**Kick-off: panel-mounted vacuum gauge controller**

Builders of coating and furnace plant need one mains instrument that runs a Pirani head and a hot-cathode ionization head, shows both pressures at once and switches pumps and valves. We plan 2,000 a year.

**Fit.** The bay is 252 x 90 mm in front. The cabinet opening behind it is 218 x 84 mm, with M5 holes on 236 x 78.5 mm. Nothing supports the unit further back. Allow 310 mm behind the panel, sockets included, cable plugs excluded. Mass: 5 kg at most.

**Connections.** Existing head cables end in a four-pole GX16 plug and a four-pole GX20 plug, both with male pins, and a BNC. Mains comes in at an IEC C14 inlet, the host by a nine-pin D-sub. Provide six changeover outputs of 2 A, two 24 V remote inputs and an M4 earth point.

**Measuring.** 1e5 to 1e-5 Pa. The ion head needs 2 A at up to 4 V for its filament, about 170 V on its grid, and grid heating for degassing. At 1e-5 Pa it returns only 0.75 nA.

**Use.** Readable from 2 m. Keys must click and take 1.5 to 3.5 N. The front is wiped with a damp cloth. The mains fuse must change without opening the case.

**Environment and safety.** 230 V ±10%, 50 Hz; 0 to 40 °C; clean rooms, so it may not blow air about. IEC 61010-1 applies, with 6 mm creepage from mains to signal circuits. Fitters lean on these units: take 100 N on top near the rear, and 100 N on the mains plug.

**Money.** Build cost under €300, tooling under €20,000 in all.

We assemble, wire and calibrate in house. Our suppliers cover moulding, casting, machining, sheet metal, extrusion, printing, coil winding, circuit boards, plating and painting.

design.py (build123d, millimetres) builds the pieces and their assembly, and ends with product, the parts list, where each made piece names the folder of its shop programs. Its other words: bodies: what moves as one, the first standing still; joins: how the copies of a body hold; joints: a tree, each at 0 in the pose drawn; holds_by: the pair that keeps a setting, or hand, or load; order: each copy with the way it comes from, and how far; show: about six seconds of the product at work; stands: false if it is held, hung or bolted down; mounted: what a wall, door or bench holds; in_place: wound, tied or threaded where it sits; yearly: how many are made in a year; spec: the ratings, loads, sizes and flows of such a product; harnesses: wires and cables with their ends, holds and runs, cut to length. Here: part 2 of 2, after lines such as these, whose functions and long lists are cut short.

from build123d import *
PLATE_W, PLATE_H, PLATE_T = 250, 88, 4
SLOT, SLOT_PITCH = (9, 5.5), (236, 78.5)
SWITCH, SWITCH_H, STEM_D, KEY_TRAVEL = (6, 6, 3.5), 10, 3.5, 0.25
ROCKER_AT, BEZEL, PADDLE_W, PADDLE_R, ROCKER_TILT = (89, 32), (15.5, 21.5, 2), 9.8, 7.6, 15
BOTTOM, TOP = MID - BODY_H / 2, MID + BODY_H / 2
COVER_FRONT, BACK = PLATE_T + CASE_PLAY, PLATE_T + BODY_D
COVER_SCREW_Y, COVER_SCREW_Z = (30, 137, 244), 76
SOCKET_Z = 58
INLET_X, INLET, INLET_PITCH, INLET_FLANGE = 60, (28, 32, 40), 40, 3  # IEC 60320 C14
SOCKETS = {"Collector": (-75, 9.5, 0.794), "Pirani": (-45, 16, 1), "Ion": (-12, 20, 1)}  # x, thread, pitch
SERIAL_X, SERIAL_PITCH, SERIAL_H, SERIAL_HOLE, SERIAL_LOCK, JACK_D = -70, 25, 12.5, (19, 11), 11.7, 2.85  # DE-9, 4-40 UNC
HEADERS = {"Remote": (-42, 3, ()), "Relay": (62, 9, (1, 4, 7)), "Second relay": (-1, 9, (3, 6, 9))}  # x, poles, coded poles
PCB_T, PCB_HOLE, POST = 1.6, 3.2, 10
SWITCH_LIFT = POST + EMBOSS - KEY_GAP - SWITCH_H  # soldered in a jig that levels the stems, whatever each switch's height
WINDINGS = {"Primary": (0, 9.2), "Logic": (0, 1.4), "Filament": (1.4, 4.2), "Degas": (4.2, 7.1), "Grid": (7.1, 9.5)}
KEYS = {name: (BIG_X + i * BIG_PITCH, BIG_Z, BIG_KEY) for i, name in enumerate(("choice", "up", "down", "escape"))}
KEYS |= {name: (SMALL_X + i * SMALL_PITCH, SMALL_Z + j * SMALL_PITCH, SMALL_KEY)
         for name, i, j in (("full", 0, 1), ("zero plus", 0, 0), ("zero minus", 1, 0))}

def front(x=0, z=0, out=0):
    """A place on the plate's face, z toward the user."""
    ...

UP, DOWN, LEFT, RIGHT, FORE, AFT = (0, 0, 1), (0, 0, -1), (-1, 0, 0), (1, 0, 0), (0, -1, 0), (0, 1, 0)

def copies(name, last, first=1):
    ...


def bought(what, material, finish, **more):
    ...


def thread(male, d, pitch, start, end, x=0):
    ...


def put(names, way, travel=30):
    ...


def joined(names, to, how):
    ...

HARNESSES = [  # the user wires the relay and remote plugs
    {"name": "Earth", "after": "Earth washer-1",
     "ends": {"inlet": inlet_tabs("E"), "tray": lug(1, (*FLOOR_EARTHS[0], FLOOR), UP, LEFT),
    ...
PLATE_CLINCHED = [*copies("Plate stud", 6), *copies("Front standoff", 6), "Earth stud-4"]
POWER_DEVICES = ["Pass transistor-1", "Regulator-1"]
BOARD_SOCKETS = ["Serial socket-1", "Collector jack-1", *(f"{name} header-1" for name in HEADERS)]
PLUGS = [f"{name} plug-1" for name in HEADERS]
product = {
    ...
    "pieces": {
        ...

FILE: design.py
        "Serial socket": bought("D-sub 9 right-angle board socket", "PBT-GF30 V0", "nickel",
                                threads=[thread(False, JACK_D, 0.635, 0, -6, i * SERIAL_PITCH / 2) for i in (-1, 1)]),
        "Jack screw": bought("hexagon screw lock 4-40 UNC", "brass C360", "nickel", threads=[thread(True, JACK_D, 0.635, 0, -6)]),
        **{f"{use} {half}": bought(f"pluggable terminal block 5.08, {poles} poles" + f", coded at {coded}" * bool(coded), "PA6 V0", "green plastic")
           for use, (_, poles, coded) in HEADERS.items() for half in ("header", "plug")},
        **{f"{use} washer": bought(f"toothed lock washer DIN 6798 for M{d}", "spring steel", "zinc steel")
           for use, d in (("Earth", 4), ("Plate", 4), ("Core", 4), ("Cover", 3))},
        **{name: {"bought": size} for size, names in {
            f"STANDOFF M3x{POST}": ["Front standoff", "Floor standoff"], "STUD M4x12": ["Plate stud", "Earth stud"],
            "CLINCH M3": ["Wall nut", "Flange nut", "Inlet nut"],
            "DIN137 M3": ["Device washer"], "ISO4032 M4": ["Plate nut", "Earth nut", "Core nut"],
            "ISO7045 M3x6": ["Cover screw", "Rear screw", "Front screw", "Floor screw"],
            "ISO7045 M3x8": ["Inlet screw", "Device screw", "Sink screw"], "ISO4762 M4x60": ["Core screw"]}.items() for name in names},
    },
    "bodies": {"case": ["Tray-1"], "paddle": ["Rocker paddle-1"], **{f"{key} stem": [f"Key stem-{i}"] for i, key in enumerate(KEYS, 1)}},
    "joins": [
        # Studs, standoffs and nuts are self-clinched: the sheet flows into a groove under their heads
        *joined(PLATE_CLINCHED, "Front plate-1", "press"),
        *joined(copies("Floor standoff", 8) + copies("Wall nut", 6) + copies("Flange nut", 4) + copies("Earth stud", 2), "Tray-1", "press"),
        *joined(copies("Inlet nut", 2) + ["Earth stud-3", "Earth stud-5"], "Rear panel-1", "press"),
        *joined(["Overlay-1", *copies("Filter", 2)], "Front plate-1", "glue"),  # acrylic transfer adhesive
        ["Rocker body-1", "Front plate-1", "snap"],
        *joined(copies("Digit", 10) + copies("Lamp", 12) + copies("Key switch", 7), "Display board-1", "solder"),
        *joined(POWER_DEVICES + BOARD_SOCKETS + ["Shield can-1"], "Main board-1", "solder"),
        *joined([f"{name} winding-1" for name in WINDINGS] + ["E stack-1"], "Bobbin-1", "glue"),  # impregnating varnish
        ["Thermal fuse-1", "Primary winding-1", "glue"],  # taped down and varnished with the coil
        ["I stack-1", "E stack-1", "weld"],  # the two outer seams only, before the varnish; the tongue just butts
        *[[plug, plug.replace("plug", "header"), "press"] for plug in PLUGS],  # held by sprung contacts, and pulled off by hand
    ],
    "joints": [
        {"name": "power", "type": "hinge", "on": "case", "moves": "paddle", "at": front(*ROCKER_AT).position, "axis": LEFT,
         "range": [0, 2 * ROCKER_TILT], "holds_by": ["Rocker paddle-1", "Rocker body-1"]},  # by the over-centre spring inside it
        *[{"name": f"{key} switch", "type": "slide", "on": "case", "moves": f"{key} stem", "at": [x, POST - SWITCH_LIFT - SWITCH[2], z], "axis": AFT,
           "range": [0, KEY_TRAVEL]} for key, (x, z, _) in KEYS.items()],
    ],
    "order": [
        {"put": ["Tray-1"]},
        put(copies("Wall nut", 3), RIGHT), put(copies("Wall nut", 6, 4), LEFT), put(copies("Flange nut", 4), FORE),
        put(copies("Floor standoff", 8) + copies("Earth stud", 2), DOWN),
        {"group": "display", "steps": [
            {"put": ["Display board-1"]}, put(copies("Digit", 10) + copies("LED segments", 10), FORE),
            put(copies("Key switch", 7) + copies("Key stem", 7), FORE), put(copies("Spacer", 12), FORE), put(copies("Lamp", 12), FORE)]},
        {"group": "front", "steps": [
            {"put": ["Front plate-1"]}, put(PLATE_CLINCHED, FORE),
            put("@display", AFT), put(copies("Front screw", 6), AFT), put(copies("Filter", 2), FORE), put("Overlay-1", FORE),
            put(["Rocker body-1", "Rocker paddle-1"], FORE)]},
        put("@front", FORE), put(copies("Backing strip", 2), AFT, 15), put(copies("Plate washer", 6), AFT), put(copies("Plate nut", 6), AFT),
        {"group": "transformer", "steps": [
            {"put": ["Bobbin-1"]}, *[{"put": [f"{name} winding-1"], "in_place": "wound"} for name in WINDINGS],
            put("E stack-1", LEFT, 60), put("I stack-1", RIGHT), put("Thermal fuse-1", UP)]},
        put(copies("Core screw", 4), DOWN, 70), put(copies("Core standoff", 4), UP, 90), put("@transformer", UP, 90),
        put(copies("Core washer", 4), UP), put(copies("Core nut", 4), UP),
        {"group": "sink", "steps": [
            {"put": ["Heat sink-1"]}, put("Insulating pad-1", RIGHT), put(POWER_DEVICES, RIGHT),
            put(copies("Insulating bush", 2), RIGHT), put(copies("Device washer", 2), RIGHT), put(copies("Device screw", 2), RIGHT)]},
        {"group": "main", "steps": [
            {"put": ["Main board-1"]}, put(BOARD_SOCKETS + ["Shield can-1"], UP), put("@sink", UP), put(copies("Sink screw", 2), DOWN)]},
        put("@main", UP, 90), put(copies("Floor screw", 8), UP),
        {"group": "rear", "steps": [
            {"put": ["Rear panel-1"]}, put(copies("Inlet nut", 2) + ["Earth stud-5"], FORE), put("Earth stud-3", AFT),
            put(["Mains inlet-1"] + [f"{name} socket-1" for name in SOCKETS], AFT, 60), put([f"{name} nut-1" for name in SOCKETS], FORE),
            put(copies("Inlet screw", 2) + ["Earth washer-5"], AFT), put("Earth nut-5", AFT)]},
        put("@rear", AFT, 60), put(copies("Rear screw", 4) + copies("Jack screw", 2), AFT),
        put("Earth washer-3", FORE), put("Earth washer-4", AFT), put(copies("Earth washer", 2), UP),
        put("Earth nut-3", FORE), put("Earth nut-4", AFT), put(copies("Earth nut", 2), UP), put(PLUGS, AFT),
        put("Cover-1", UP), put(copies("Cover washer", 3), LEFT), put(copies("Cover washer", 6, 4), RIGHT),
        put(copies("Cover screw", 3), LEFT), put(copies("Cover screw", 6, 4), RIGHT),
    ],
    "harnesses": HARNESSES,
    "show": [{"move": {"power": 2 * ROCKER_TILT}, "seconds": 1}, {"light": True, "seconds": 1.5},
             *[{"move": {f"{key} switch": way}, "seconds": 0.4} for key in ("choice", "up", "down") for way in (KEY_TRAVEL, 0)],
             {"move": {"power": 0}, "seconds": 0.5}, {"light": False, "seconds": 0.6}],
    "stands": False,
    "mounted": ["Front plate-1"],
    "spec": {"size": [PLATE_W, None, PLATE_H], "volts": 230, "watts": 60, "grams": 4200, "ip": 20, "range_c": [0, 40],  # 30 W unless it degasses
             "vacuum": [], "wetted": [],  # only the gauge heads, on their cables, meet the chamber
             "loads": [*({"on": "Cover-1", "newtons": 100, "way": DOWN, "at": (0, y, TOP)} for y in COVER_SCREW_Y[::2]),  # a hand that leans on it
                       {"on": "Mains inlet-1", "newtons": 100, "way": FORE, "at": (INLET_X, BACK, SOCKET_Z)}],  # a plug pushed home
             "mates": [["Front plate-1", f"panel slots {SLOT_PITCH[0]} x {SLOT_PITCH[1]}"], ["Mains inlet-1", "IEC 60320 C14"],
                       ["Collector socket-1", "BNC jack"], ["Pirani socket-1", "GX16 socket"], ["Ion socket-1", "GX20 socket"],
                       ["Pirani socket-1", "M16x1"], ["Ion socket-1", "M20x1"], ["Serial socket-1", "D-sub 9"], ["Earth stud-5", "M4"]]},
}
